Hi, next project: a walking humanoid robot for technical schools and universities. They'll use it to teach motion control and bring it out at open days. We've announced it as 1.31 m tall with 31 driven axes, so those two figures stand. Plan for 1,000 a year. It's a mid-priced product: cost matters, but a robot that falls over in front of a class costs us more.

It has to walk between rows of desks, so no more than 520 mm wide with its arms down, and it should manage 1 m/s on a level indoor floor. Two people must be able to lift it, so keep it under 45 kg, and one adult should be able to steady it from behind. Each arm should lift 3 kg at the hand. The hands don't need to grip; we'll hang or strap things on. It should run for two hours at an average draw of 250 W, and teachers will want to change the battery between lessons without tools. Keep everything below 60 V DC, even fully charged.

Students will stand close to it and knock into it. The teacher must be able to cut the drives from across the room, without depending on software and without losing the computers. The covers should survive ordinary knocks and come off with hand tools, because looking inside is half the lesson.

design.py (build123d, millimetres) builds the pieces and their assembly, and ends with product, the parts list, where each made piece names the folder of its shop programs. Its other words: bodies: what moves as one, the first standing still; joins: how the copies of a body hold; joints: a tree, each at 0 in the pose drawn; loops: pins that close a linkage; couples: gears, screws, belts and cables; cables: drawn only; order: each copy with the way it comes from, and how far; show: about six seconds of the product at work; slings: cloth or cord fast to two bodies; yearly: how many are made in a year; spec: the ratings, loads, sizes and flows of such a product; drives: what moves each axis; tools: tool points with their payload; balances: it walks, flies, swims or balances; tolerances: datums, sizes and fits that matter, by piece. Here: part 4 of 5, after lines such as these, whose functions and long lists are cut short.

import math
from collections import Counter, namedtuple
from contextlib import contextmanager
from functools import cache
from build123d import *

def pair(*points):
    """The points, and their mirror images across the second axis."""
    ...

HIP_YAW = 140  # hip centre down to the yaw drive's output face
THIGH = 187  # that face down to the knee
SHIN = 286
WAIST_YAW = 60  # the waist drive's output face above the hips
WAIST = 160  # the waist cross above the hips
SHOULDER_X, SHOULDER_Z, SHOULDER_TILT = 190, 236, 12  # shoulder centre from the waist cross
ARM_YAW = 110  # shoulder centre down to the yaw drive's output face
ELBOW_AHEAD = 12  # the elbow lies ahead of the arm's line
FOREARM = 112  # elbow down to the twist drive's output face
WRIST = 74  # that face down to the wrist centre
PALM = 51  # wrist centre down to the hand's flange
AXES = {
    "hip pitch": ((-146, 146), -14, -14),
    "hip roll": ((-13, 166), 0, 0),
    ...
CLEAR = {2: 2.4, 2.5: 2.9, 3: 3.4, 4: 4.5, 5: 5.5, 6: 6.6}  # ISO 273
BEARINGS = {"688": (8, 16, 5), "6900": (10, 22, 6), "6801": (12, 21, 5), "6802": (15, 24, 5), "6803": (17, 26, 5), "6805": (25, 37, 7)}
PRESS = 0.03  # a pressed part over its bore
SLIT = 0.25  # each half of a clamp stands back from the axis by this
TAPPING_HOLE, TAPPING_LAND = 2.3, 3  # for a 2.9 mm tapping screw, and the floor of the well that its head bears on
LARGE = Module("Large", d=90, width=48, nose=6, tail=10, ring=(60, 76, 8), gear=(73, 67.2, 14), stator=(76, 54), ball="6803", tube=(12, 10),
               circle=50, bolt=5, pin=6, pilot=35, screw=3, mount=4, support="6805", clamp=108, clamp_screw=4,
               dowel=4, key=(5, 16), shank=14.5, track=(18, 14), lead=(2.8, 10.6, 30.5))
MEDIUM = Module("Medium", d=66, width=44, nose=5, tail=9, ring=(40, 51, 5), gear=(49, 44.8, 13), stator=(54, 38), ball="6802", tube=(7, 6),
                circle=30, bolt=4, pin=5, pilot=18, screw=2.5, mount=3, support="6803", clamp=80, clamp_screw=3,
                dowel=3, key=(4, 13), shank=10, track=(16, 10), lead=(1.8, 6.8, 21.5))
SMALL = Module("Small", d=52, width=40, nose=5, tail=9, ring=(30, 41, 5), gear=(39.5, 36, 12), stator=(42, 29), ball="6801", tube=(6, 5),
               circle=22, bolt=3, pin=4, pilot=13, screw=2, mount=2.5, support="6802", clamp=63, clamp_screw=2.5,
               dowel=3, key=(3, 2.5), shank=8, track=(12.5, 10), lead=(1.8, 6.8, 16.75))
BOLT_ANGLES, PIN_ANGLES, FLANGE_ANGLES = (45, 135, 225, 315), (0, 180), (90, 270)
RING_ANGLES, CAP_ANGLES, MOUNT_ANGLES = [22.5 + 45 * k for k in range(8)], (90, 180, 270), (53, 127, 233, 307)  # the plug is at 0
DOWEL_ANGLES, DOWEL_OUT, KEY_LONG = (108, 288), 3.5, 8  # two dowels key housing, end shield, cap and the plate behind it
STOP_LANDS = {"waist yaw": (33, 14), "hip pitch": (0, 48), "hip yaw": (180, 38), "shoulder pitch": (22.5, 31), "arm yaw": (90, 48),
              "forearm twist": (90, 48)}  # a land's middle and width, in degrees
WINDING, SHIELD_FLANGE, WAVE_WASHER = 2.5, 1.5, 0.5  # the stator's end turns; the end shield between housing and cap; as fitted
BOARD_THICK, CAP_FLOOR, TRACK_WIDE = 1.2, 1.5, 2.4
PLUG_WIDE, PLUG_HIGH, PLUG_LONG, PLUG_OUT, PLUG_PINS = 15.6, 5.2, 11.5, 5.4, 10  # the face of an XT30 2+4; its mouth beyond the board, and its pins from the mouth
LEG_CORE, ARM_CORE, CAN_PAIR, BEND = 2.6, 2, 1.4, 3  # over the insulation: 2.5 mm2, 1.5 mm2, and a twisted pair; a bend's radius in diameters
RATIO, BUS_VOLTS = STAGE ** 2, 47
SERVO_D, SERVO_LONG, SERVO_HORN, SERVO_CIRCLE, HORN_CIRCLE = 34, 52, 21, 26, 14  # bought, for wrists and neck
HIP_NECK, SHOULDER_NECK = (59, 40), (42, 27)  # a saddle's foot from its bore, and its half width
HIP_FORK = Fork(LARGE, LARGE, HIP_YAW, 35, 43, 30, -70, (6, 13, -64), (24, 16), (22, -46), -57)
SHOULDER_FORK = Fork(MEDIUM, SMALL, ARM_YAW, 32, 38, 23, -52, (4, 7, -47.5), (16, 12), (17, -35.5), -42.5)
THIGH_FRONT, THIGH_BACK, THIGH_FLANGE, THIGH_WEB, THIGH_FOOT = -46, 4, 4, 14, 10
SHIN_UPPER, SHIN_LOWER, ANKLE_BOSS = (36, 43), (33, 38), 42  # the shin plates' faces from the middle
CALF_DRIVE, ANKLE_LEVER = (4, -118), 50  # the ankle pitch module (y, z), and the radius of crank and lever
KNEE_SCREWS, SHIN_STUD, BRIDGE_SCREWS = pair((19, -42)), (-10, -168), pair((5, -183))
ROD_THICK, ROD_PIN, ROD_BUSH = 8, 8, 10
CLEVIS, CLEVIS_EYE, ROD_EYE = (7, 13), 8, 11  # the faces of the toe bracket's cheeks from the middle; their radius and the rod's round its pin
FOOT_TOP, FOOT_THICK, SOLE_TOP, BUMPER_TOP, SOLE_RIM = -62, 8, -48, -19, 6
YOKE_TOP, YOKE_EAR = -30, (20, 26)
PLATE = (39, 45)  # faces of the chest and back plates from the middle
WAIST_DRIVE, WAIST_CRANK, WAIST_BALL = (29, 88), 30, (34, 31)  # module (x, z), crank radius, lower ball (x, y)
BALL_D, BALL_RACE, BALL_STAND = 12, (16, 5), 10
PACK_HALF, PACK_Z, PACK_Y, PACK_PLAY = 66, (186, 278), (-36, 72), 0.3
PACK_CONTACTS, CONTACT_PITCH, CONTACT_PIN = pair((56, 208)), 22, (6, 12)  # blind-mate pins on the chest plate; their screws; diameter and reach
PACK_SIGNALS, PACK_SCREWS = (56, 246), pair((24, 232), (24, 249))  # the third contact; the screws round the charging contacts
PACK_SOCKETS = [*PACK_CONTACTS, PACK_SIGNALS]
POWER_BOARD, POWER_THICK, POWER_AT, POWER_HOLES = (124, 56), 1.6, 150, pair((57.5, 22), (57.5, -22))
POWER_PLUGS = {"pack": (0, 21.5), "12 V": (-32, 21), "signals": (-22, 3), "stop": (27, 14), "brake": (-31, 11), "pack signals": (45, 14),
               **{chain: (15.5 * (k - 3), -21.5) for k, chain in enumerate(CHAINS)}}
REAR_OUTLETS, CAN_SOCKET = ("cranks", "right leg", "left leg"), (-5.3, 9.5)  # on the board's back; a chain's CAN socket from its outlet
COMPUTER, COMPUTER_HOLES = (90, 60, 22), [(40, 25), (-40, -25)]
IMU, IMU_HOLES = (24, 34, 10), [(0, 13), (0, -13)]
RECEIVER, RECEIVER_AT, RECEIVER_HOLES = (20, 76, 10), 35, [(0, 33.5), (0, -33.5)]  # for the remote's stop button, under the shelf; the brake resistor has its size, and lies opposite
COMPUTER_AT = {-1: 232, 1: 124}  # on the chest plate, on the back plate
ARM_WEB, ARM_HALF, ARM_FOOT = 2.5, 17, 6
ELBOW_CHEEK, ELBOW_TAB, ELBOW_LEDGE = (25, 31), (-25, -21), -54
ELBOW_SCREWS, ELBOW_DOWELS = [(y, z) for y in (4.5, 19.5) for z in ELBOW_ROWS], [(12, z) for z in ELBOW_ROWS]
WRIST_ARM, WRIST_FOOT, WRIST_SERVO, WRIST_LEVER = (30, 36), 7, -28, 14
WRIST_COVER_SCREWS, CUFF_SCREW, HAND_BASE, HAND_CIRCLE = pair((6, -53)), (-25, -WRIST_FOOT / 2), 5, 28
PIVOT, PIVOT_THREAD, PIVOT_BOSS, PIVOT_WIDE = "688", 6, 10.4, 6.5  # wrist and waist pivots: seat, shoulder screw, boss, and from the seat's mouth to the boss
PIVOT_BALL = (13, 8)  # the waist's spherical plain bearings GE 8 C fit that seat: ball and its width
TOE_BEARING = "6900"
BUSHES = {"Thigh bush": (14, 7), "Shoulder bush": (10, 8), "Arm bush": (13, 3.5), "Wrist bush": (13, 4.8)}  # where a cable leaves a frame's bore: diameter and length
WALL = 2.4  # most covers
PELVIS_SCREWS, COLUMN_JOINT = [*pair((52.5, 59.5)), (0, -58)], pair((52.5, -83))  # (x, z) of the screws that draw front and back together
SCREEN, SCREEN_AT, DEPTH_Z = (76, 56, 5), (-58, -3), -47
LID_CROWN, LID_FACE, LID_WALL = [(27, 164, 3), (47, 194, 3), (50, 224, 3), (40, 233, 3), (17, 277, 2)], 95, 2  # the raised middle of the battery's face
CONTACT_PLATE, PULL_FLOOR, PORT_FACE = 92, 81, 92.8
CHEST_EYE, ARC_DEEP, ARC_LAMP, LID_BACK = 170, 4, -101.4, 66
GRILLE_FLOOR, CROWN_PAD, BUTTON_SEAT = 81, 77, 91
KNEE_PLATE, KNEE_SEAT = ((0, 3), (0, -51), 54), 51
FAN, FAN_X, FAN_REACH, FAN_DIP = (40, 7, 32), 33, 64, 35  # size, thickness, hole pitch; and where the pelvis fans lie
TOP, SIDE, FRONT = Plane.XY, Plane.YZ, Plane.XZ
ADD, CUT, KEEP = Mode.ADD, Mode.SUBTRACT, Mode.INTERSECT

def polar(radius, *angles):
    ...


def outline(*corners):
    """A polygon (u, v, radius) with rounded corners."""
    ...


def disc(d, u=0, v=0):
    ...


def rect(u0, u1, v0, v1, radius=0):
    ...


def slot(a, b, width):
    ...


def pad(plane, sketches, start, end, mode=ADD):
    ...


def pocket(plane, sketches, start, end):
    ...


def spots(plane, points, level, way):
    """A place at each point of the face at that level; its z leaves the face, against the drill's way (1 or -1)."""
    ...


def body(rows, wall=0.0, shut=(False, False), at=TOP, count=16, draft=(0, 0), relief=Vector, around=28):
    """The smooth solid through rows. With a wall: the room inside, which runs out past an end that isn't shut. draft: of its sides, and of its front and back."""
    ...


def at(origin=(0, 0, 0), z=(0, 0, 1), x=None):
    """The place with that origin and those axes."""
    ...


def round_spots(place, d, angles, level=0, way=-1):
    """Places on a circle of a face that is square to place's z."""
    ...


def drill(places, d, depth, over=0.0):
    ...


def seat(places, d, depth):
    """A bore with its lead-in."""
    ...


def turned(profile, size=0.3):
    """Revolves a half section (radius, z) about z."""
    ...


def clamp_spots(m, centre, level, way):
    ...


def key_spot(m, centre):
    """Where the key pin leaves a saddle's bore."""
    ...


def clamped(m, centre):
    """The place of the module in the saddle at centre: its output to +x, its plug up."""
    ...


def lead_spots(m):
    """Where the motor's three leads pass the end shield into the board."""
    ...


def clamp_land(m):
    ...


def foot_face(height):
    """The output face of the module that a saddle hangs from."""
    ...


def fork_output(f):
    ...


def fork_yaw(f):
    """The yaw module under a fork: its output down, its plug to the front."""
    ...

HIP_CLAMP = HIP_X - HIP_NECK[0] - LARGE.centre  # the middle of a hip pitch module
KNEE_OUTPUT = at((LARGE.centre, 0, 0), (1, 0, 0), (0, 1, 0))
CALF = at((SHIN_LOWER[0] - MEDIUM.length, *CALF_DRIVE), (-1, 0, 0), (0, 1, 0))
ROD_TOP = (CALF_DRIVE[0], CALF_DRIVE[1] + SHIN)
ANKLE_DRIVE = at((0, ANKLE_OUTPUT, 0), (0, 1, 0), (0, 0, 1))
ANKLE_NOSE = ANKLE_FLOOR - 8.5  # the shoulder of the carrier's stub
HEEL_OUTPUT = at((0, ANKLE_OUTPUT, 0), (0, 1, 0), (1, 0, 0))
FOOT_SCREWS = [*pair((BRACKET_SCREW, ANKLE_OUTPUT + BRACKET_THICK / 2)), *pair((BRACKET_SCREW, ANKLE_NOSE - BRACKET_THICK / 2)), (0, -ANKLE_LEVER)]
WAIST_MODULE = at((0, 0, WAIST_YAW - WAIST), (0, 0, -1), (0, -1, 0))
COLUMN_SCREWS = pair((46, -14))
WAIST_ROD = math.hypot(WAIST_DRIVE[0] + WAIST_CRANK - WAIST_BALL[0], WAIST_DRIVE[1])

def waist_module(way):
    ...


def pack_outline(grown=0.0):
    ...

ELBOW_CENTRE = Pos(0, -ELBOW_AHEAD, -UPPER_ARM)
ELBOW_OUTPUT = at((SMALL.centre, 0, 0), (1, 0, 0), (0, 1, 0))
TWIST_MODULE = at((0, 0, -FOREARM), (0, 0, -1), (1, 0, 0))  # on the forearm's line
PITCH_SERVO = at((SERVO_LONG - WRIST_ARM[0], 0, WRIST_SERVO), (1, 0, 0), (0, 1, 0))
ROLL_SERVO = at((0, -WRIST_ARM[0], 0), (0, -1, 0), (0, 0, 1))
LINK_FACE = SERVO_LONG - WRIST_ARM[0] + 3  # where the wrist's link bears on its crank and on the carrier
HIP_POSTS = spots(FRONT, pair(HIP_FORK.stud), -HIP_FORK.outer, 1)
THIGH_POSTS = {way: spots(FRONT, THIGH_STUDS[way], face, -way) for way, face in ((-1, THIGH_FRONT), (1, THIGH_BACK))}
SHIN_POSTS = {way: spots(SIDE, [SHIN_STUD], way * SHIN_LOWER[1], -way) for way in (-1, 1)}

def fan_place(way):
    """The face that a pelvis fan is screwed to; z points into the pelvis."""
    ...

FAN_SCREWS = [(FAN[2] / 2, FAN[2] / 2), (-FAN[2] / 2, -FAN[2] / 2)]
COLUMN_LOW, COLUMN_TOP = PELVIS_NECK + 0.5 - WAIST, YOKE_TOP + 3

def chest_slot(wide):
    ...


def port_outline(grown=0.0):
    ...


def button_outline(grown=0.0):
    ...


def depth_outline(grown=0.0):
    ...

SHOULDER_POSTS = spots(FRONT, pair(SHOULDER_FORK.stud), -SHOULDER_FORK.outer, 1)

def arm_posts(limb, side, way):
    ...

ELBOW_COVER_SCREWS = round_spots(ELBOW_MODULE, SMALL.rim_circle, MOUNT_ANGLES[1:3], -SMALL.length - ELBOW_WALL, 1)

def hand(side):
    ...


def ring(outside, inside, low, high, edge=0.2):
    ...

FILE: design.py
def make_servo_case():
    with BuildPart() as part:
        turned([(0, -SERVO_LONG), (SERVO_D / 2, -SERVO_LONG), (SERVO_D / 2, -2), (SERVO_HORN / 2 + 0.05, -2), (SERVO_HORN / 2 + 0.05, -8), (0, -8)], 0.6)
        drill(round_spots(Location(), SERVO_CIRCLE, BOLT_ANGLES, -SERVO_LONG, 1), 2.5, 6)
    return part.part


def make_servo_output():
    with BuildPart() as part:
        turned([(0, -7.95), (SERVO_HORN / 2, -7.95), (SERVO_HORN / 2, 0), (0, 0)])
        drill(round_spots(Location(), HORN_CIRCLE, BOLT_ANGLES), 2.5, 6)
    return part.part


def make_ball_stud():
    with BuildPart() as part:
        Sphere(BALL_D / 2)
        turned([(0, -BALL_STAND - 5.5), (2.5, -BALL_STAND - 5.5), (2.5, -BALL_STAND), (4, -BALL_STAND), (4, 1.5 - BALL_STAND), (3, 1.5 - BALL_STAND), (3, 0), (0, 0)])
    return part.part


def make_ball_race():
    with BuildPart() as part:
        Cylinder((BALL_RACE[0] + PRESS) / 2, BALL_RACE[1])
        Sphere(BALL_D / 2 + 0.04, mode=CUT)
    return part.part


def make_rod_bush():
    return ring(ROD_BUSH + PRESS, ROD_PIN + 0.04, -ROD_THICK / 2, ROD_THICK / 2)


def make_rod_race():
    with BuildPart() as part:
        Cylinder((BALL_RACE[0] + PRESS) / 2, BALL_RACE[1])
        Sphere(PIVOT_BALL[0] / 2 + 0.04, mode=CUT)
    return part.part


def make_rod_ball():
    with BuildPart() as part:
        Sphere(PIVOT_BALL[0] / 2)
        Box(PIVOT_BALL[0] + 1, PIVOT_BALL[0] + 1, PIVOT_BALL[1], mode=KEEP)
        Cylinder(ROD_PIN / 2, PIVOT_BALL[1], mode=CUT)
    return part.part


def make_rod_spacer():
    return ring(10, ROD_PIN + 0.1, 0, CLEVIS[0] - PIVOT_BALL[1] / 2)


def make_ankle_washer():
    return ring(12, 4.3, 0, 1)


def make_spacer():
    return ring(6, 3.2, 0, 5)


def make_fan():
    size, thick, _ = FAN
    with BuildPart() as part:
        pad(TOP, rect(-size / 2, size / 2, -size / 2, size / 2, 3), 0, thick)
        pocket(TOP, [disc(size - 2), *[disc(3.2, *p) for p in pair(*FAN_SCREWS)]], 0, thick)
        pad(TOP, disc(14), 0, thick - 1)
        pad(TOP, [Rot(0, 0, turn) * rect(-size / 2 + 0.5, size / 2 - 0.5, -1, 1) for turn in (0, 60, 120)], 0, 2)
    return part.part


def make_computer():
    wide, high, thick = COMPUTER
    with BuildPart() as part:
        pad(TOP, rect(-wide / 2, wide / 2, -high / 2, high / 2, 3), 0, 4)
        pad(TOP, rect(10 - wide / 2, wide / 2 - 10, -high / 2, high / 2), 4, thick)
        pocket(TOP, [rect(x - 1.5, x + 1.5, -high / 2, high / 2) for x in range(-30, 31, 6)], 13, thick)
        pad(TOP, [disc(7.6, *p) for p in FAN_SCREWS], 13, thick)
        drill(spots(TOP, FAN_SCREWS, thick, -1), 3, 7)
        drill(spots(TOP, pair(*COMPUTER_HOLES), 4, -1), CLEAR[3], 4)
    return part.part


def eared_box(size, holes):
    wide, long, thick = size
    with BuildPart() as part:
        pad(TOP, rect(-wide / 2, wide / 2, -long / 2, long / 2, 2), 0, 3)
        pad(TOP, rect(-wide / 2, wide / 2, 8 - long / 2, long / 2 - 8), 3, thick)
        drill(spots(TOP, holes, 3, -1), CLEAR[3], 3)
    return part.part


def make_inertial_unit():
    return eared_box(IMU, IMU_HOLES)


def make_stop_receiver():
    return eared_box(RECEIVER, RECEIVER_HOLES)


def make_brake_resistor():
    return eared_box(RECEIVER, RECEIVER_HOLES)


def make_battery():
    with BuildPart() as part:
        pad(FRONT, pack_outline(), *PACK_Y)
        seat(spots(FRONT, PACK_SOCKETS, PACK_Y[0], 1), CONTACT_PIN[0], CONTACT_PIN[1] + 1)
        drill(spots(FRONT, PACK_SCREWS, PACK_Y[1], -1), 2.5, 8)
        pad(FRONT, rect(-11.8, 11.8, 233.2, 247.8, 2), PACK_Y[1], CONTACT_PLATE)
        pad(FRONT, [disc(3, x, z) for x in (-7.5, -2.5, 2.5, 7.5) for z in (237.5, 243.5)], CONTACT_PLATE, CONTACT_PLATE + 1)
    return part.part


def make_pack_contact():
    """A pin in its insulator; the flange lies on z = 0, and the lead leaves at the top."""
    (d, reach), gap, ends = CONTACT_PIN, PACK_Y[0] + PLATE[1], [(0, way * CONTACT_PITCH / 2) for way in (-1, 1)]
    with BuildPart() as part:
        pad(TOP, rect(-7, 7, -15, 15, 3), 0, 3)
        turned([(0, -gap - reach), (d / 2, -gap - reach), (d / 2, 0.5 - gap), (5.4, 0.5 - gap), (5.4, 1), (4.5, 1), (4.5, 10), (0, 10)], 0.6)
        drill(spots(TOP, ends, 3, -1), CLEAR[3], 3)
    return part.part


def make_port_module():
    """USB-A and USB-C, to their standards' sizes."""
    with BuildPart() as part:
        pad(FRONT, port_outline(-0.1), 82, PORT_FACE - 0.2)
        pad(FRONT, rect(-20, 20, 114.5, 118.5), 90, 94 - WALL)
        pocket(FRONT, [rect(-14, -1.5, 112.95, 118.05), slot((5, 115.5), (10.8, 115.5), 2.6)], 85, 94)
    return part.part


def arc_lamp_outline(grown=0.0):
    return rect(-10 - grown, 10 + grown, 237 - grown, 240.5 + grown)


def make_arc_lamp():
    with BuildPart() as part:
        pad(FRONT, arc_lamp_outline(), ARC_LAMP, ARC_LAMP + 3)
    return part.part


def make_touch_sensor():
    with BuildPart() as part:
        pad(TOP, rect(-13, 13, -31, -10, 2), CROWN_PAD - 1.2, CROWN_PAD)
    return part.part


def make_charge_gauge():
    with BuildPart() as part:
        pad(FRONT, rect(-18, 18, 166, 178, 1), LID_FACE - LID_WALL - 1.6, LID_FACE - LID_WALL)
        pad(FRONT, [slot((x, 169), (x, 175), 2.8) for x in (-12, -4, 4, 12)], LID_FACE - LID_WALL, LID_FACE)
    return part.part


def make_power_button():
    with BuildPart() as part:
        pad(FRONT, button_outline(), BUTTON_SEAT, LID_FACE)
    return part.part


def make_camera(d):
    """Its front is z = 0."""
    with BuildPart() as part:
        turned([(0, -14), (d / 2, -14), (d / 2, 0), (d / 2 - 1.5, 0), (d / 4, -1.5), (d / 8, -0.6), (0, -0.4)])
    return part.part


def make_depth_camera():
    with BuildPart() as part:
        pad(FRONT, depth_outline(), SCREEN_AT[0] - 7, SCREEN_AT[0])
        pocket(FRONT, [disc(d, x, DEPTH_Z) for x, d in ((-28, 8), (-10, 5), (6, 6), (26, 9))], SCREEN_AT[0] - 7, SCREEN_AT[0] - 6)
    return part.part


def make_screen():
    (wide, high, thick), (y, z) = SCREEN, SCREEN_AT
    with BuildPart() as part:
        pad(FRONT, rect(-wide / 2, wide / 2, z - high / 2, z + high / 2), y - thick, y)
    return part.part


CHEST_LENSES = [(CHEST_EYE - 24, 10), (CHEST_EYE, 15), (CHEST_EYE + 24, 10)]


def make_chest_sensor():
    with BuildPart() as part:
        pad(FRONT, chest_slot(24), -103.5, -94)
        pocket(FRONT, [disc(d + 0.1, 0, z) for z, d in CHEST_LENSES], -103.5, -101.5)
    return part.part


def make_lens(d):
    with BuildPart() as part:
        revolve(FRONT * outline((0, 0), (d / 2, 0), (d / 2, 1.2), (d / 4, 2.8, d / 3), (0, 2.8)), Axis.Z)
    return part.part


def make_speaker():
    with BuildPart() as part:
        turned([(0, -12), (9, -12), (9, -6), (18, -2), (18, 0), (16, 0), (5, -4), (0, -3)])
    return part.part


def make_power_board():
    with BuildPart() as part:
        with BuildSketch():
            RectangleRounded(*POWER_BOARD, 3)
            with Locations(*POWER_HOLES):
                Circle(1.6, mode=CUT)
        extrude(amount=POWER_THICK)
    return part.part


# ================================================================ How it goes together
PLACES, FRAMES, BODIES, TURNS = {}, {}, {}, Counter()
JOINS, JOINTS, COUPLES, LOOPS, DRIVES, TOOLS, CABLES, SLINGS, STEPS = [], [], [], [], [], [], [], [], [[]]
X, Y, Z, HOME = Vector(1, 0, 0), Vector(0, 1, 0), Vector(0, 0, 1), Location()
ROUND, FLIP = Rot(0, 0, 180), Rot(180, 0, 0)
RATINGS = {"Large": (40, 120, 690), "Medium": (13, 36, 745), "Small": (8, 24, 860), "Servo": (2, 5, 230)}  # N m rated and peak, degrees a second
LEADS = ((1, "red plastic"), (-1, "black plastic"))
Drive = namedtuple("Drive", "m case output housing plug")


class Link:
    """A body, and a frame on it in which places and directions are given."""

    def __init__(self, body, frame):
        self.body, self.frame = body, frame
        FRAMES.setdefault(body, frame)
        BODIES.setdefault(body, [])

    def __mul__(self, place):
        return Link(self.body, self.frame * place)

    def point(self, *p):
        return [round(c, 3) for c in (self.frame * Pos(*p)).position]

    def way(self, direction):
        return [round(c, 6) for c in ((self.frame * Pos(direction)).position - self.frame.position).normalized()]

    def hinge(self, body, name, place, axis, limits=None, angle=0, kind="hinge"):
        """The next link, turned to its angle as drawn."""
        root = self * place
        JOINTS.append({"name": name, "type": kind, "on": self.body, "moves": body, "at": root.point(0, 0, 0), "axis": root.way(axis)})
        if limits:
            JOINTS[-1]["range"] = [limit - angle for limit in limits]
        return Link(body, root.frame * Location((0, 0, 0), axis, angle))

    def axis(self, body, name, place, axis, side=0):
        """The next link, on one of the robot's axes. side: 1 left, -1 right."""
        hand, (limits, *angles) = ("", "left ", "right ")[side], AXES[name]
        return self.hinge(hand + body, hand + name, place, axis, limits, angles[side < 0])

    def copy(self, piece, place=HOME):
        PLACES.setdefault(piece, []).append(self.frame * place)
        BODIES[self.body].append(f"{piece}-{len(PLACES[piece])}")
        return BODIES[self.body][-1]

    def step(self, copies, way, travel):
        """way: a direction, or a list of straight moves from the place outward."""
        if isinstance(way, list):
            route = {"path": [[c * move.length for c in self.way(move)] for move in way]}
        else:
            route = {"from": self.way(way), "travel": travel}
        STEPS[-1].append({"put": copies, **(route if STEPS[-1] else {})})

    def put(self, piece, way=Z, place=HOME, travel=160, **joins):
        """One piece, brought from that way and joined to others: glue=copy, press=copy and so on."""
        name = self.copy(piece, place)
        self.step([name], way, travel)
        JOINS.extend([name, other, how] for how, other in joins.items())
        return name

    def screws(self, piece, places, travel=160):
        (self * places[0]).step([self.copy(piece, p) for p in places], Z, travel)

    def dowels(self, d, length, places, holder, deep=None):
        """Pressed into the faces at places, by half their length or so deep."""
        for place in places:
            (self * place).put(f"Dowel {d}x{length}", place=Pos(0, 0, -(deep or length / 2)), travel=30, press=holder)

    def key(self, m, saddle_copy):
        self.dowels(m.key[0], KEY_LONG, [key_spot(m, HOME)], saddle_copy)

    def keyed(self, piece, m):
        """A saddle, whose key is pressed in on the bench."""
        with self.group(piece.lower(), -Z, 160):
            name = self.put(piece)
            self.key(m, name)
        return name

    def studs(self, places, grip, cover_copy, frame_copy):
        """A cover's bonded snap studs."""
        for place in places:
            (self * place).put(f"Snap stud {grip}", -Z, travel=30, glue=cover_copy, snap=frame_copy)

    def cover(self, piece, way, places, grip, frame_copy):
        """A cover with its studs, snapped onto a frame."""
        with self.group(piece.lower(), way, 160):
            name = self.put(piece)
            self.studs(places, grip, name, frame_copy)
        return name

    def bushed(self, piece, bush, foot, window=X):
        """A frame that hangs from a module's output, with the bush in its foot."""
        with self.group(piece.lower(), -Z, 160):
            name = self.put(piece)
            self.put(bush, [Z * -(BUSHES[bush][1] + 0.5), window * 60], Pos(0, 0, -foot) * FLIP, glue=name)
        return name

    def bearing(self, name, inner, place, way, travel=160, seat_copy=None):
        """A ball bearing whose outer ring is on this link, and whose inner ring is on another."""
        name = name if name == "Pivot" else f"Bearing {name}"
        rings = [self.copy(f"{name} outer ring", place), Link(inner.body, self.frame).copy(f"{name} inner ring", place)]
        (self * place).step(rings, way, travel)
        if seat_copy:
            JOINS.append([rings[0], seat_copy, "press"])
        return rings

    @contextmanager
    def group(self, name, way, travel=200):
        """What is put inside is built aside, and then brought as one."""
        TURNS[name] += 1
        STEPS.append([])
        yield
        name, steps = f"{name} {TURNS[name]}", STEPS.pop()
        STEPS[-1].append({"group": name, "steps": steps})
        self.step(["@" + name], way, travel)


def stations(route):
    """route: (link, point) or (link, point, direction); without a direction it runs evenly through the point."""
    points = [Vector(link.point(*p)) for link, p, *_ in route]
    for k, (link, p, *way) in enumerate(route):
        legs = [(b - a).normalized() for a, b in zip(points[max(k - 1, 0):k + 1], points[max(k, 1):k + 2])]
        yield link.body, points[k], Vector(link.way(way[0])) if way else sum(legs, Vector()).normalized()


def lay(d, through, finish="black rubber"):
    CABLES.append({"d": d, "finish": finish, "through": [[on, [round(c, 3) for c in p], [round(c, 4) for c in way]] for on, p, way in through]})


def cable(d, *route, finish="black rubber"):
    lay(d, stations(route), finish)


def harness(core, *route, can_start=None):
    """Two fine-strand cores in thin-wall FEP and the CAN pair, loose, so that each takes a joint's twist as a gentle helix. They lie flat at both plugs."""
    bodies, points, ways = zip(*stations(route))
    sides = [Vector(route[0][0].way(Y))]
    for a, b in zip(ways, ways[1:]):
        sides.append(sides[-1] - (a + b) * (sides[-1].dot(b) / (1 + a.dot(b))))
    flat = Vector(route[-1][0].way(Y))
    twist = math.degrees(math.atan2(sides[-1].cross(flat).dot(ways[-1]), sides[-1].dot(flat)))
    sides = [side.rotate(Axis((0, 0, 0), way), ((twist + 90) % 180 - 90) * min(max(k / 2 - 1, 0), 1)) for k, (side, way) in enumerate(zip(sides, ways))]
    apart = core / 2 + 0.05
    strand = lambda u, v: [(on, p + side * u + way.cross(side) * v, way) for on, p, way, side in zip(bodies, points, ways, sides)]
    can = strand(0, math.sqrt((apart + CAN_PAIR / 2) ** 2 - apart ** 2))
    lay(core, strand(apart, 0))
    lay(core, strand(-apart, 0))
    lay(CAN_PAIR, [*stations([can_start]), *can[1:]] if can_start else can)


def via(link, *points):
    return [(link, p) for p in points]


def through_bore(drive, core):
    """From the tails of a module's plug, over its board and out through its hollow shaft."""
    m, radius = drive.m, BEND * core
    x, level = -core / 10, -m.board - BOARD_THICK - core / 2 - 0.3
    return [(drive.case, (m.mouth - PLUG_LONG, 0, level), -X), (drive.case, (x + radius, 0, level), -X), (drive.case, (x, 0, level + radius), Z),
            (drive.case, (0, 0, -m.end / 2), Z), (drive.output, (0, 0, -4), Z)]


def into_plug(drive, across=0):
    return drive.case, (drive.m.mouth - 1, across, -drive.m.plug_level), -X


def bend_into_plug(drive, core, way):
    """Along the module's side, from its output (way 1) or from its cap (-1), and round into its plug."""
    m, radius = drive.m, BEND * core
    return [(drive.case, (m.mouth - 1 + radius, 0, way * radius - m.plug_level), Z * -way), into_plug(drive)]


def on_board(torso, plug, high, way, shift=(0, 0)):
    """A cable's end in a plug of the power board, so high over the board's back."""
    x, y = POWER_PLUGS[plug]
    return torso, (x + shift[0], -PLATE[1] - 5 - high, POWER_AT + y + shift[1]), way


def feed(torso, chain, core, *route):
    """A chain's first harness, from its outlet and its CAN socket."""
    way, high, low = (Y, -10, -3) if chain in REAR_OUTLETS else (-Y, 11, 5)
    _, point, _ = on_board(torso, chain, high, way)
    harness(core, (torso * at(point, Z, way), (0, 0, 0), X), *route, can_start=on_board(torso, chain, low, way, CAN_SOCKET))


def cap_screw(d, length):
    return f"Screw M{d}x{length}"


def button(d, length):
    return f"Button screw M{d}x{length}"


def rate(joint, by, kind, lever=1, **more):
    rated, peak, speed = RATINGS[kind]
    DRIVES.append({"joint": joint, "by": by, "rated": round(rated * lever), "peak": round(peak * lever), "speed": more.pop("speed", speed), "brake": False, **more})

def stop_turn(case, output, limits, sense, axis):
    """A stop ring is turned by whole screw pitches, so that its lug lies opposite the land at the middle of the range."""
    drawn = Vector(case.way(X)).get_signed_angle(Vector(output.way(X)), Vector(case.way(Z)))
    step = 360 / len(RING_ANGLES)
    return Rot(0, 0, step * round((drawn + sense * sum(limits) / 2 + STOP_LANDS[axis][0] + 180) / step))


def module(m, case, output, turns, way=-Z, travel=200, drives=None, in_clamp=False, **rating):
    """Builds a joint module. case and output: the two links, each framed on the output face; turns: the joint between them."""
    joint, axis = next(j for j in JOINTS if j["name"] == turns), turns.removeprefix("left ").removeprefix("right ")
    sense = round(Vector(joint["axis"]).dot(Vector(case.way(Z)))) * (1 if joint["on"] == case.body else -1)
    rotor, size = case.hinge(f"{turns} rotor", f"{turns} rotor", HOME, Z * sense), m.name
    front, flange_long, cap_long = cap_screw(m.screw, 8 if m is LARGE else 6), 14 if m is LARGE else 10, 12 if m is LARGE else 10
    with case.group(f"{size} module", way, travel):
        housing = case.put(f"{size} housing")
        case.put(f"{size} ring gear", travel=60, press=housing)
        case.bearing(m.ball, rotor, Pos(0, 0, -m.web - 6), -Z, 60)
        stator = case.put(f"{size} stator", -Z, travel=60, glue=housing)
        with case.group(f"{size} rotor", -Z, 70):
            shaft = rotor.put(f"{size} rotor shaft")
            magnets = rotor.put(f"{size} rotor", -Z, travel=40, glue=shaft)
        case.bearing(m.ball, rotor, Pos(0, 0, 2 - m.end), -Z, 40)
        case.put(f"{size} wave washer", -Z, travel=40)
        case.put(f"{size} end shield", -Z, travel=40)
        rotor.put(f"{size} rotor magnet", -Z, travel=40, glue=shaft)
        sun = rotor.put(f"{size} sun", travel=60, press=shaft)
        with case.group(f"{size} output", Z, 70):
            flange = output.put(f"{size} output flange")
            case.step([case.copy(f"{size} roller outer ring"), output.copy(f"{size} roller inner ring")], -Z, 40)
            carrier = output.put(f"{size} carrier", -Z, travel=40)
            output.screws(cap_screw(m.screw, flange_long), round_spots(HOME, m.circle, FLANGE_ANGLES, -m.screw - 0.5), 40)
            pipe = output.put(f"{size} cable tube", travel=80, glue=flange)
        if axis in STOP_LANDS:
            case.put(f"{size} stop ring", place=stop_turn(case, output, joint["range"], sense, axis), travel=40)
        else:
            case.put(f"{size} bearing ring", travel=40)
        case.screws(front, round_spots(HOME, m.rim_circle, RING_ANGLES, -1.2 - m.screw), 40)
        output.put(f"{size} output magnet", -Z, travel=40, glue=pipe)
        with case.group(f"{size} driver", -Z, 40):
            board = case.put(f"{size} driver board", place=Pos(0, 0, -m.board) * FLIP)
            plug = case.put("Drive plug", -Z, Pos(m.mouth, 0, -m.board - BOARD_THICK) * FLIP, 20, solder=board)
        case.screws(cap_screw(2, 5), spots(TOP, m.board_screws, -m.board - BOARD_THICK, 1), 40)
        case.put(f"{size} rear cap", -Z, travel=40)
        dowel_long = round(m.dowel_deep + m.tail + (-0.5 if in_clamp else DOWEL_OUT))
        case.dowels(m.dowel, dowel_long, round_spots(HOME, m.rim_circle, DOWEL_ANGLES, -m.end, 1), housing, m.dowel_deep)
        case.screws(cap_screw(m.screw, cap_long), round_spots(HOME, m.rim_circle, CAP_ANGLES, -m.end - 6, 1), 40)
    COUPLES.append({"follows": f"{turns} rotor", "drive": turns, "ratio": RATIO, "between": [sun, carrier], "unit": True})
    for spot, colour in zip(lead_spots(m), ("red", "yellow", "blue")):
        cable(m.lead[0], (case, (*spot, -m.stator_foot - WINDING), -Z), (case, (*spot, -m.board), -Z), finish=f"{colour} plastic")
    rate(drives or turns, [stator, magnets], size, **rating)
    return Drive(m, case, output, housing, plug)


def servo(case, output, joint, way):
    by = [case.copy("Servo case"), output.copy("Servo output")]
    case.step(by, way, 120)
    rate(joint, by, "Servo")


def bolt_output(m, face, land, head=cap_screw, travel=160):
    length = min(n for n in (16, 20, 25, 30) if n >= land + m.ring_foot + m.bolt)
    face.screws(head(m.bolt, length), round_spots(HOME, m.circle, BOLT_ANGLES, land), travel)


def bolt_mount(m, case, thick, head=cap_screw):
    length = max(n for n in (16, 18, 20, 22, 25) if n <= thick + m.tail + 2 * m.mount + 2.5)
    case.screws(head(m.mount, length), round_spots(HOME, m.rim_circle, MOUNT_ANGLES, -m.length - thick, 1))


def close_clamp(drive, centre, saddle_copy, way=-Z):
    m = drive.m
    centre.put(f"{m.name} clamp", way, clamp=drive.housing)
    JOINS.append([saddle_copy, drive.housing, "clamp"])
    centre.screws(cap_screw(m.clamp_screw, round(4 * m.clamp_screw)), clamp_spots(m, HOME, -SLIT - clamp_land(m), 1))


def bolt_servo(link, circle, level, length, head=button):
    link.screws(head(2.5, length), round_spots(HOME, circle, BOLT_ANGLES, level, -1 if level > 0 else 1))


def pivot(outer, inner, place, seat_copy):
    """A plain bearing in the face at place, and the shoulder screw that holds its ball to the other link."""
    outer.bearing("Pivot", inner, place * Pos(0, 0, -BEARINGS[PIVOT][2]), Z, seat_copy=seat_copy)
    Link(inner.body, outer.frame).screws("Pivot screw", [place * Pos(0, 0, PIVOT_BALL[1] - PIVOT_WIDE)])


def wrist_pivot(outer, inner, place, seat_copy):
    """The same with a ball bearing and its spacer."""
    turning = Link(inner.body, outer.frame * place)
    turning.put("Wrist spacer", place=Pos(0, 0, -PIVOT_WIDE))
    outer.bearing(PIVOT, inner, place * Pos(0, 0, -BEARINGS[PIVOT][2]), Z, seat_copy=seat_copy)
    turning.screws("Wrist screw", [HOME])


def build_fork(f, name, roll_name, yaw_name, saddle_link, fork, limb, side):
    """The roll module between its cheeks, and the yaw module under their bridge."""
    hand, (size, x, z) = ("", "left ", "right ")[side], f.screw
    bridge = fork.put(f"{name} bridge")
    for way in (-1, 1):
        fork.dowels(size, f.dowel[1], spots(FRONT, pair((f.dowel[0], z)), way * f.inner, -way), bridge)
    yaw = module(f.yaw, fork * fork_yaw(f), limb * foot_face(0), hand + yaw_name, Z)
    bolt_mount(f.yaw, yaw.case, f.foot + f.drop - f.yaw.length)
    with fork.group(f"{name} roll", -Y):
        roll = module(f.roll, saddle_link * clamped(f.roll, HOME), fork * fork_output(f), hand + roll_name, in_clamp=True)
        front = fork.put(f"{name} drive cheek", -Y)
        bolt_output(f.roll, roll.output, 6)
    with fork.group(f"{name} cheek", Y):
        back = fork.put(f"{name} bearing cheek")
        fork.bearing(f.roll.support, saddle_link, at((0, f.inner, 0), Y), -Z)
    for way in (-1, 1):
        fork.screws(cap_screw(size, 20 if size == 6 else 14), spots(FRONT, pair((x, z)), way * f.outer, -way))
    return roll, yaw, front, back


def saddle_place(side):
    """A saddle's foot toward the body, and its module's output to the front."""
    return at(z=(-side, 0, 0), x=(0, -1, 0))


def saddle_harness(pitch, roll, link, core):
    radius = BEND * core
    level = roll.m.mouth - 1 + radius
    harness(core, *through_bore(pitch, core)[:-1], (link, (0.6, 0, level + radius), -Z), (link, (0.6 - radius, 0, level), -X), *bend_into_plug(roll, core, 1))


# ---------------------------------------------------------------- Legs
def build_shin(side, thigh, knee, shin):
    hand = ("", "left ", "right ")[side]
    ankle = shin.axis("ankle", "ankle pitch", Pos(0, 0, -SHIN), X, side)
    foot = ankle.axis("foot", "ankle roll", HOME, -Y * side, side)
    limits, angle = AXES["ankle pitch"][0], AXES["ankle pitch"][1 + (side < 0)]
    crank = shin.hinge(hand + "ankle crank", hand + "ankle crank", Pos(0, *CALF_DRIVE), X, None, angle)
    rod = crank.hinge(hand + "ankle rod", hand + "ankle rod", Pos(0, -ANKLE_LEVER, 0), X, None, -angle)
    LOOPS.append({"between": [rod.body, foot.body], "type": "ball", "at": foot.point(0, -ANKLE_LEVER, 0)})
    with shin.group("shin", X):
        plates = {1: shin.put("Shin drive plate")}
        with shin.group("calf drive", -X):
            calf = module(MEDIUM, shin * CALF, crank * Pos(0, -CALF_DRIVE[0], -CALF_DRIVE[1]) * CALF, hand + "ankle crank", drives=hand + "ankle pitch")
            calf.output.put("Ankle crank")
            bolt_output(MEDIUM, calf.output, 3.5, button)
        bolt_mount(MEDIUM, calf.case, SHIN_LOWER[1] - SHIN_LOWER[0], button)
        shin.put("Shin bridge", -X)
        shin.screws(button(4, 10), spots(SIDE, BRIDGE_SCREWS, SHIN_LOWER[0] + 2.5, -1))
    bolt_output(LARGE, knee.output, 6)
    with ankle.group("foot", -X):
        carrier = ankle.put("Ankle carrier")
        roll = module(SMALL, ankle * ANKLE_DRIVE, foot * HEEL_OUTPUT, hand + "ankle roll", Z)
        bolt_mount(SMALL, roll.case, 5)
        foot.put("Heel bracket", Y)
        bolt_output(SMALL, roll.output, 5)
        with foot.group("toe bracket", -Y):
            toe = foot.put("Toe bracket")
            rings = foot.bearing(TOE_BEARING, ankle, at((0, ANKLE_NOSE, 0), -Y), -Z, seat_copy=toe)
        JOINS.append([rings[1], carrier, "press"])
        plate = foot.put("Foot plate", -Z)
        foot.screws(cap_screw(5, 12), spots(TOP, FOOT_SCREWS, FOOT_TOP - 2.8, 1))
        foot.put("Sole", -Z, glue=plate)
        foot.put("Toe bumper", glue=plate)
        foot.put("Heel bumper", glue=plate)
    with rod.group("ankle rod", [Z * 32, Y * -120]):
        bar = rod.put("Ankle rod", place=Pos(0, -ROD_TOP[0], -ROD_TOP[1]))
        rod.put("Rod bush", X, at(z=X), press=bar)
        end = [link.copy(piece, at((0, -ANKLE_LEVER, 0), X)) for link, piece in ((Link(rod.body, foot.frame), "Rod race"), (foot, "Rod ball"))]
        rod.step(end, X, 60)
        JOINS.append([end[0], bar, "press"])
    crank.screws("Crank pin", spots(SIDE, [(-ANKLE_LEVER, 0)], ROD_THICK / 2 + 0.2, -1))
    for way in (-1, 1):
        foot.put("Rod spacer", -Y, at((way * PIVOT_BALL[1] / 2, -ANKLE_LEVER, 0), X * way), 20)
    foot.screws("Lever pin", spots(SIDE, [(-ANKLE_LEVER, 0)], CLEVIS[1], -1))
    with shin.group("shin side", -X):
        plates[-1] = shin.put("Shin bearing plate")
        shin.bearing(LARGE.support, thigh, at((1 - SHIN_UPPER[0], 0, 0), -X), -Z)
    shin.screws(button(4, 10), spots(SIDE, BRIDGE_SCREWS, -SHIN_LOWER[0] - 2.5, 1))
    for way, name in ((1, "left"), (-1, "right")):
        eye = at((way * ANKLE_BOSS, 0, -SHIN), X * way)
        shin.bearing("6900", ankle, eye * Pos(0, 0, -6), Z, seat_copy=plates[way])
        Link(ankle.body, shin.frame).put("Ankle washer", X * way, eye)
        Link(ankle.body, shin.frame).screws(button(4, 8), [eye * Pos(0, 0, 1)])
        shin.cover(f"Shin {name} shell", X * way, SHIN_POSTS[way], SHIN_LOWER[1] - SHIN_LOWER[0], plates[way])
        cheek = shin * Rot(0, 0, 90 - 90 * way)
        cheek.put("Knee plate", X)
        cheek.screws(button(3, 16), spots(SIDE, KNEE_SCREWS, KNEE_SEAT + 1.5, -1))
    harness(LEG_CORE, *through_bore(knee, LEG_CORE), (shin, (31, 0, 0), X), *via(shin, (42, 0, -11)), (shin, (46, 0, -27), -Z), (shin, (46, 0, -38), -Z),
            *via(shin, (40, 1, -56), (30, 8, -73), (29.5, 28, -85)), (shin, (30, 45, -108), -Z), into_plug(calf))
    harness(LEG_CORE, *through_bore(calf, LEG_CORE), (shin, (-27, *CALF_DRIVE), -X), (shin, (-36.5, 4, -127.5), -Z), *via(shin, (-35.5, 5, -143), (-28, 9, -160)),
            (shin, (-21, 15, -188), -Z), (shin, (-19, 0, -204), -Y), *via(shin, (-18, -22, -208), (-14, -30, -226)), (ankle, (-6, -20, 46)), (ankle, (0, -15, 33), -Z), into_plug(roll))


def build_leg(side, hip, pitch):
    hand = ("", "left ", "right ")[side]
    fork = hip.axis("hip fork", "hip roll", HOME, -Y * side, side)
    thigh = fork.axis("thigh", "hip yaw", Pos(0, 0, -HIP_YAW), Z * side, side)
    shin = thigh.axis("shin", "knee", Pos(0, 0, -THIGH), X, side)
    drum, knee_centre = hip * saddle_place(side), thigh * Pos(0, 0, -THIGH)
    seat_copy = drum.keyed("Hip saddle", LARGE)
    bolt_output(LARGE, pitch.output, 8)
    with drum.group("leg", -Z, 300):
        roll, yaw, front, back = build_fork(HIP_FORK, "Hip", "hip roll", "hip yaw", drum, fork, thigh, side)
        frame = thigh.bushed("Thigh frame", "Thigh bush", THIGH_FOOT)
        bolt_output(LARGE, yaw.output, THIGH_FOOT, travel=230)
        knee_centre.key(LARGE, frame)
        knee = module(LARGE, knee_centre * clamped(LARGE, HOME), shin * KNEE_OUTPUT, hand + "knee", -X, in_clamp=True)
        close_clamp(knee, knee_centre, frame)
        thigh.cover("Thigh back", Y, THIGH_POSTS[1], THIGH_FLANGE, frame)
        thigh.cover("Thigh front", -Y, THIGH_POSTS[-1], THIGH_FLANGE, frame)
        build_shin(side, thigh, knee, shin)
    close_clamp(roll, drum, seat_copy)
    for face, piece, cheek in ((fork, "Hip cover", front), (fork * ROUND, "Hip back cover", back)):
        face.cover(piece, -Y, HIP_POSTS, HIP_FORK.outer - HIP_FORK.inner, cheek)
    saddle_harness(pitch, roll, drum, LEG_CORE)
    harness(LEG_CORE, *through_bore(roll, LEG_CORE), (fork, (0, -31, 0), -Y), *via(fork, (0, -43, -11), (0, -48, -30)), *bend_into_plug(yaw, LEG_CORE, -1))
    harness(LEG_CORE, *through_bore(yaw, LEG_CORE), (thigh, (0, 0, -8), -Z), *via(thigh, (-7, -1, -21), (-15, -6, -36), (-17, -16, -64), (-23, -14, -102)),
            (thigh, (-29.5, 0, -136), -Z), into_plug(knee))


# ---------------------------------------------------------------- Arms
def build_wrist(side, cuff, twist, turn):
    """The right wrist is the left one, turned round."""
    hand, name = ("", "left ", "right ")[side], ("", "Left", "Right")[side]
    wrist = cuff.axis("wrist", "wrist pitch", Pos(0, 0, -WRIST), X, side)
    palm = wrist.axis("hand", "wrist roll", HOME, -Y * side, side)
    fork, carrier, bracket = cuff * turn, wrist * turn, palm * turn
    crank = fork.hinge(hand + "wrist crank", hand + "wrist crank", PITCH_SERVO, Z)
    bar = crank.hinge(hand + "wrist link", hand + "wrist link", Pos(-WRIST_LEVER, 0, 3.1) * Rot(0, 0, -90), Z)
    LOOPS.append({"between": [bar.body, wrist.body], "at": carrier.point(LINK_FACE, -WRIST_LEVER, 0), "axis": carrier.way(X)})
    arms = fork.bushed("Wrist fork", "Wrist bush", WRIST_FOOT, Y)
    bolt_output(SMALL, twist.output, 4)
    with fork.group("wrist", Y):
        carrier.put("Wrist carrier")
        servo(carrier * ROLL_SERVO, bracket * ROLL_SERVO, hand + "wrist roll", Z)
        bolt_servo(carrier * ROLL_SERVO, SERVO_CIRCLE, -SERVO_LONG - 4, 8, cap_screw)
        bar.put("Wrist link")
        carrier.screws("Link pin", spots(SIDE, [(-WRIST_LEVER, 0)], LINK_FACE + 3, -1))
        with fork.group("wrist servo", -X):
            servo(fork * PITCH_SERVO, crank, hand + "wrist pitch", Z)
            crank.put("Wrist crank")
            bolt_servo(crank, HORN_CIRCLE, 1.4, 6)
        crank.screws("Link pin", spots(TOP, [(-WRIST_LEVER, 0)], 6, -1))
    bolt_servo(fork * PITCH_SERVO, SERVO_CIRCLE, -SERVO_LONG - 6, 10)
    for way in (-1, 1):
        wrist_pivot(fork, carrier, at((way * WRIST_ARM[1], 0, -WRIST), X * way), arms)
    with bracket.group("hand", -Z):
        stirrup = bracket.put("Hand bracket")
        with palm.group("moulded hand", -Z):
            core = palm.put("Hand core", place=Pos(0, 0, -PALM))
            palm.put(f"{name} hand", -Z, Pos(0, 0, -PALM), overmould=core)
        bracket.screws(button(3, 10), round_spots(HOME, HAND_CIRCLE, BOLT_ANGLES, HAND_BASE - PALM))
    bolt_servo(bracket * ROLL_SERVO, HORN_CIRCLE, 6, 10)
    wrist_pivot(bracket, carrier, at((0, WRIST_ARM[1], 0), Y), stirrup)
    for face in (fork, fork * ROUND):
        face.put("Cuff", -Y)
        face.screws(button(3, 10), spots(FRONT, [CUFF_SCREW], -22, 1))
    for face in (fork, fork * ROUND):
        face.put("Wrist cover", X)
        face.screws(button(2.5, 8), spots(SIDE, WRIST_COVER_SCREWS, WRIST_ARM[1] + 3.5, -1))
    TOOLS.append({"on": core, "at": palm.point(0, 0, -PALM - 45), "payload_kg": 3})
    radius, gap = BEND * ARM_CORE, WRIST_SERVO - SERVO_D / 2
    harness(ARM_CORE, *through_bore(twist, ARM_CORE), (fork, (0, 0, WRIST_SERVO + SERVO_D / 2), -Z))
    (u, v), = polar(1, 70)  # the link between the servos bows aside, as slack for the wrist's pitch
    harness(ARM_CORE, (fork, (-26, 0, gap), -Z), (fork, (u * radius - 26, v * radius, gap - radius), Vector(u, v)), (fork, (-13, 13, gap - radius), X),
            (carrier, (-u * radius, v * radius, SERVO_D / 2 + radius), Vector(u, -v)), (carrier, (0, 0, SERVO_D / 2), -Z))


def build_arm(side, shoulder, pitch):
    hand, name, turn = ("", "left ", "right ")[side], ("", "Left", "Right")[side], Rot(0, 0, 90 - 90 * side)
    fork = shoulder.axis("shoulder fork", "shoulder roll", Rot(0, side * SHOULDER_TILT, 0), -Y * side, side)
    upper = fork.axis("upper arm", "arm yaw", Pos(0, 0, -ARM_YAW), Z * side, side)
    fore = upper.axis("forearm", "elbow", ELBOW_CENTRE, X, side)
    cuff = fore.axis("cuff", "forearm twist", Pos(0, ELBOW_AHEAD, -FOREARM), Z * side, side)
    drum, centre, line = shoulder * saddle_place(side), upper * ELBOW_CENTRE * turn, fore * Pos(0, ELBOW_AHEAD, 0) * turn
    seat_copy = drum.keyed("Shoulder saddle", MEDIUM)
    bolt_output(MEDIUM, pitch.output, 4)
    with drum.group("arm", -Z, 300):
        roll, yaw, front, back = build_fork(SHOULDER_FORK, "Shoulder", "shoulder roll", "arm yaw", drum, fork, upper, side)
        frame = upper.bushed("Upper arm frame", "Arm bush", ARM_FOOT)
        bolt_output(SMALL, yaw.output, ARM_FOOT)
        centre.key(SMALL, frame)
        elbow = module(SMALL, centre * clamped(SMALL, HOME), fore * turn * ELBOW_OUTPUT, hand + "elbow", -X, in_clamp=True)
        close_clamp(elbow, centre, frame)
        centre.put(f"{name} elbow cover", -X)
        centre.screws(button(SMALL.mount, 16), ELBOW_COVER_SCREWS)
        with line.group("forearm", X):
            bridge = line.put("Elbow bridge")
            twist = module(SMALL, line * TWIST_MODULE, cuff * turn * foot_face(0), hand + "forearm twist", Z)
            bolt_mount(SMALL, twist.case, ELBOW_LEDGE + FOREARM - SMALL.length)
            line.dowels(5, 12, spots(SIDE, [(y - ELBOW_AHEAD, z) for y, z in ELBOW_DOWELS], ELBOW_CHEEK[0], -1), bridge)
            cheek = fore.put("Elbow cheek", X * side, HOME if side > 0 else Pos(-sum(ELBOW_CHEEK), 0, 0))
            fore.screws(button(4, 16), spots(SIDE, ELBOW_SCREWS, side * ELBOW_CHEEK[1], -side))
            build_wrist(side, cuff, twist, turn)
        bolt_output(SMALL, elbow.output, ELBOW_CHEEK[1] - ELBOW_CHEEK[0], button)
        for way, shell, holder, grip in ((1, "outer", cheek, ELBOW_CHEEK[1] - ELBOW_CHEEK[0]), (-1, "inner", bridge, ELBOW_TAB[1] - ELBOW_TAB[0])):
            upper.cover(f"{name} upper arm {shell}", X * side * way, arm_posts("upper arm", side, way), round(2 * ARM_WEB), frame)
            fore.cover(f"{name} forearm {shell}", X * side * way, arm_posts("forearm", side, way), grip, holder)
    close_clamp(roll, drum, seat_copy, [Z * -8, Vector(0, 50 * side, -130)])
    for face, kind, cheek in ((fork, side < 0, front), (fork * ROUND, side > 0, back)):
        face.cover("Shoulder cover " + "AB"[kind], -Y, SHOULDER_POSTS, SHOULDER_FORK.outer - SHOULDER_FORK.inner, cheek)
    outward = lambda link, *points: via(link, *[(side * x, y, z) for x, y, z in points])
    saddle_harness(pitch, roll, drum, ARM_CORE)
    harness(ARM_CORE, *through_bore(roll, ARM_CORE), (fork, (0, -28, 0), -Y), *via(fork, (0, -37.5, -6.5)), (fork, (0, -40.8, -19), -Z), (fork, (0, -40.6, -51.5), -Z),
            (fork, (0, -33, -59), Y), into_plug(yaw))
    harness(ARM_CORE, *through_bore(yaw, ARM_CORE), (upper, (0, 0, -3), -Z), *outward(upper, (-5.5, 2.5, -13), (-13, 7, -27), (-22, 6.8, -42.5), (-26, -4.5, -52.5)), into_plug(elbow))
    harness(ARM_CORE, *through_bore(elbow, ARM_CORE), (fore, (side * 26, 0, 0), X * side), (fore, (side * 34, 0, -8), -Z), *outward(fore, (34, 2, -20), (34, 7, -31)),
            (fore, (side * 34, 12, -42), -Z), (fore, (side * 34, 12, -53), -Z), into_plug(twist))


# ---------------------------------------------------------------- Pelvis, waist, torso and head
def build_pelvis(pelvis, waist, hips):
    frame = pelvis.put("Pelvis frame")
    yaw = module(LARGE, waist * WAIST_MODULE, pelvis * foot_face(WAIST_YAW), "waist yaw")
    bolt_output(LARGE, yaw.output, 8)
    pitch = {}
    for side, hand in ((1, "left"), (-1, "right")):
        centre = pelvis * Pos(side * HIP_CLAMP, 0, 0)
        case = centre * at((side * LARGE.centre, 0, 0), X * side, -Z)
        (centre * Rot(0, 0, 90 - 90 * side)).key(LARGE, frame)
        pitch[side] = module(LARGE, case, hips[side] * saddle_place(side) * foot_face(HIP_NECK[0]), f"{hand} hip pitch", X, in_clamp=True)
        close_clamp(pitch[side], centre, frame)
    with pelvis.group("pelvis back", Y):
        pelvis.put("Pelvis back")
        for side in (-1, 1):
            fan = pelvis * fan_place(side)
            fan.put("Fan")
            fan.screws("Tapping screw 2.9x13", spots(TOP, [(side * u, v) for u, v in FAN_SCREWS], FAN[1], -1))
            for shift, finish in LEADS:
                cable(1.2, (fan, (-side * FAN[0] / 2, shift, 4), X * -side), (pelvis, (side * (7 - shift), 28, -44)), (pelvis, (side * (17 - shift), 11, -51)),
                      into_plug(pitch[side], side * (5.2 + 0.7 * shift)), finish=finish)
    pelvis.put("Pelvis front", -Y)
    pelvis.screws("Tapping screw 2.9x13", spots(FRONT, PELVIS_SCREWS, TAPPING_LAND, -1))
    pelvis.screws(button(3, 10), spots(TOP, pair((HIP_CLAMP, 0)), -LARGE.clamp / 2 - TAPPING_LAND, 1))
    return yaw, pitch


def build_waist(pelvis, waist, cross, torso, yaw, hip_pitch):
    """The cross, the chest plate with its two modules, and the rods that bend the waist."""
    yoke = waist.put("Waist yoke")
    bolt_mount(LARGE, yaw.case, YOKE_TOP + WAIST - WAIST_YAW - LARGE.length)
    column = [waist.put("Waist front", -Y), waist.put("Waist back", Y)]
    waist.screws("Tapping screw 2.9x13", spots(FRONT, COLUMN_JOINT, TAPPING_LAND, -1))
    waist.screws(button(3, 8), spots(TOP, COLUMN_SCREWS, COLUMN_TOP, -1))
    cross.put("Waist cross")
    for way in (-1, 1):
        pivot(waist, cross, at((way * YOKE_EAR[1], 0, 0), X * way), yoke)
    rods, cranks, board = [], {}, torso * at((0, -PLATE[1] - 5, POWER_AT), -Y, X)
    with torso.group("chest", -Y):
        chest = torso.put("Chest plate")
        for side, hand, joint, other, arm in ((1, "left", "waist pitch", "waist roll", WAIST_BALL[1]), (-1, "right", "waist roll", "waist pitch", WAIST_BALL[0])):
            face = at(waist_module(side).position, Y, X * side)
            crank = torso.hinge(f"{hand} waist crank", f"{hand} waist crank", face, Z)
            drive = module(SMALL, torso * waist_module(side), crank, f"{hand} waist crank", Z, drives=joint, **{"with": other},
                           lever=round(2 * arm / WAIST_CRANK, 2), speed=round(RATINGS["Small"][2] * WAIST_CRANK / arm))
            bolt_mount(SMALL, drive.case, PLATE[1] - PLATE[0])
            crank.put("Waist crank")
            bolt_output(SMALL, crank, 4, button)
            rods.append((side, hand, crank))
            cranks[side] = drive
        board.screws("Spacer", [Pos(*p, -5) for p in POWER_HOLES])
        board.put("Power board")
        board.screws(cap_screw(3, 12), spots(TOP, POWER_HOLES, POWER_THICK, -1))
        computer(torso, -1)
        for piece, place in zip(("Pack contact", "Pack contact", "Pack signal contact"), spots(FRONT, PACK_SOCKETS, -PLATE[1], 1)):
            (torso * place).put(piece)
            (torso * place).screws(cap_screw(3, 8), spots(TOP, [(0, way * CONTACT_PITCH / 2) for way in (-1, 1)], 3, -1))
    pivot(torso, cross, at((0, -PLATE[1], 0), -Y), chest)
    for side, hand, crank in rods:
        low, high = Vector(side * WAIST_BALL[0], WAIST_BALL[1], 0), Vector(side * (WAIST_DRIVE[0] + WAIST_CRANK), WAIST_BALL[1], WAIST_DRIVE[1])
        rod = Link(crank.body, torso.frame).hinge(f"{hand} waist rod", f"{hand} waist rod", at(high, Y, low - high), X, (-30, 30), kind="ball")
        LOOPS.append({"between": [rod.body, waist.body], "type": "ball", "at": torso.point(*low)})
        with torso.group("waist rod", Y):
            bar = rod.put("Waist rod")
            for link, run in ((crank, 0), (waist, WAIST_ROD)):
                ends = [rod.copy("Ball race", Pos(run, 0, 0)), Link(link.body, rod.frame).copy("Ball stud", Pos(run, 0, 0))]
                rod.step(ends, Z, 60)
                JOINS.append([ends[0], bar, "press"])
    feed(torso, "waist yaw", LEG_CORE, (torso, (0, -76, 113), -Z), *via(torso, (22, -74, 90)), (torso, (44, -63, 64), -Z), *via(torso, (23, -55, 36)),
         (torso, (0, -54, 4), -Z), *bend_into_plug(yaw, LEG_CORE, -1))  # its bow is the slack for leaning back
    feed(torso, "cranks", ARM_CORE, *via(torso, (-27, -20, 133), (0, -10, 137), (25, -22, 129)), (torso, (29, -33.5, 122)), into_plug(cranks[1]))
    harness(ARM_CORE, *through_bore(cranks[1], ARM_CORE), (torso, (WAIST_DRIVE[0], 19, WAIST_DRIVE[1]), Y), (torso, (21.5, 26, WAIST_DRIVE[1]), -X),
            *via(torso, (-4, 27, 92), (-14, 22, 110), (-21, 2, 121)), (torso, (-29, -28, 121), -Y), into_plug(cranks[-1]))
    for side, hand in ((1, "left"), (-1, "right")):
        feed(torso, f"{hand} leg", LEG_CORE, *via(torso, (12 * side, -12, 128), (5 * side, 11, 121)), (torso, (4 * side, 20, 102), -Z), (torso, (4 * side, 20, 72), -Z),
             (torso, (8 * side, 2, 44)), (cross, (17 * side, -23, 18)), (cross, (16 * side, -23, -4)), (waist, (6 * side, -7, -17)), (waist, (2.2 * side, 0, -30), -Z),
             (pelvis, (2.2 * side, 0, 48), -Z), *via(pelvis, (4 * side, -12, 22), (4.5 * side, -20, -8)), (pelvis, (3.2 * side, -2, -41), -Z),
             (pelvis, (11.6 * side, 0, -50.6), X * side), into_plug(hip_pitch[side]))
    return chest, column


def computer(torso, way):
    face = torso * at((0, way * PLATE[1], COMPUTER_AT[way]), Y * way, X * -way)
    face.put(("Interaction", "Motion")[way > 0] + " computer")
    face.screws(cap_screw(3, 10), spots(TOP, [(-way * u, v) for u, v in COMPUTER_HOLES], 4, -1))
    fan = face * Pos(0, 0, COMPUTER[2])
    fan.put("Fan")
    fan.screws(button(3, 12), spots(TOP, FAN_SCREWS, FAN[1], -1))
    for shift, finish in LEADS:
        cable(1.2, (fan, (FAN[0] / 2, shift, 4), X), (fan, (35, shift, 3)), (face, (40, shift, 4), -Z), finish=finish)
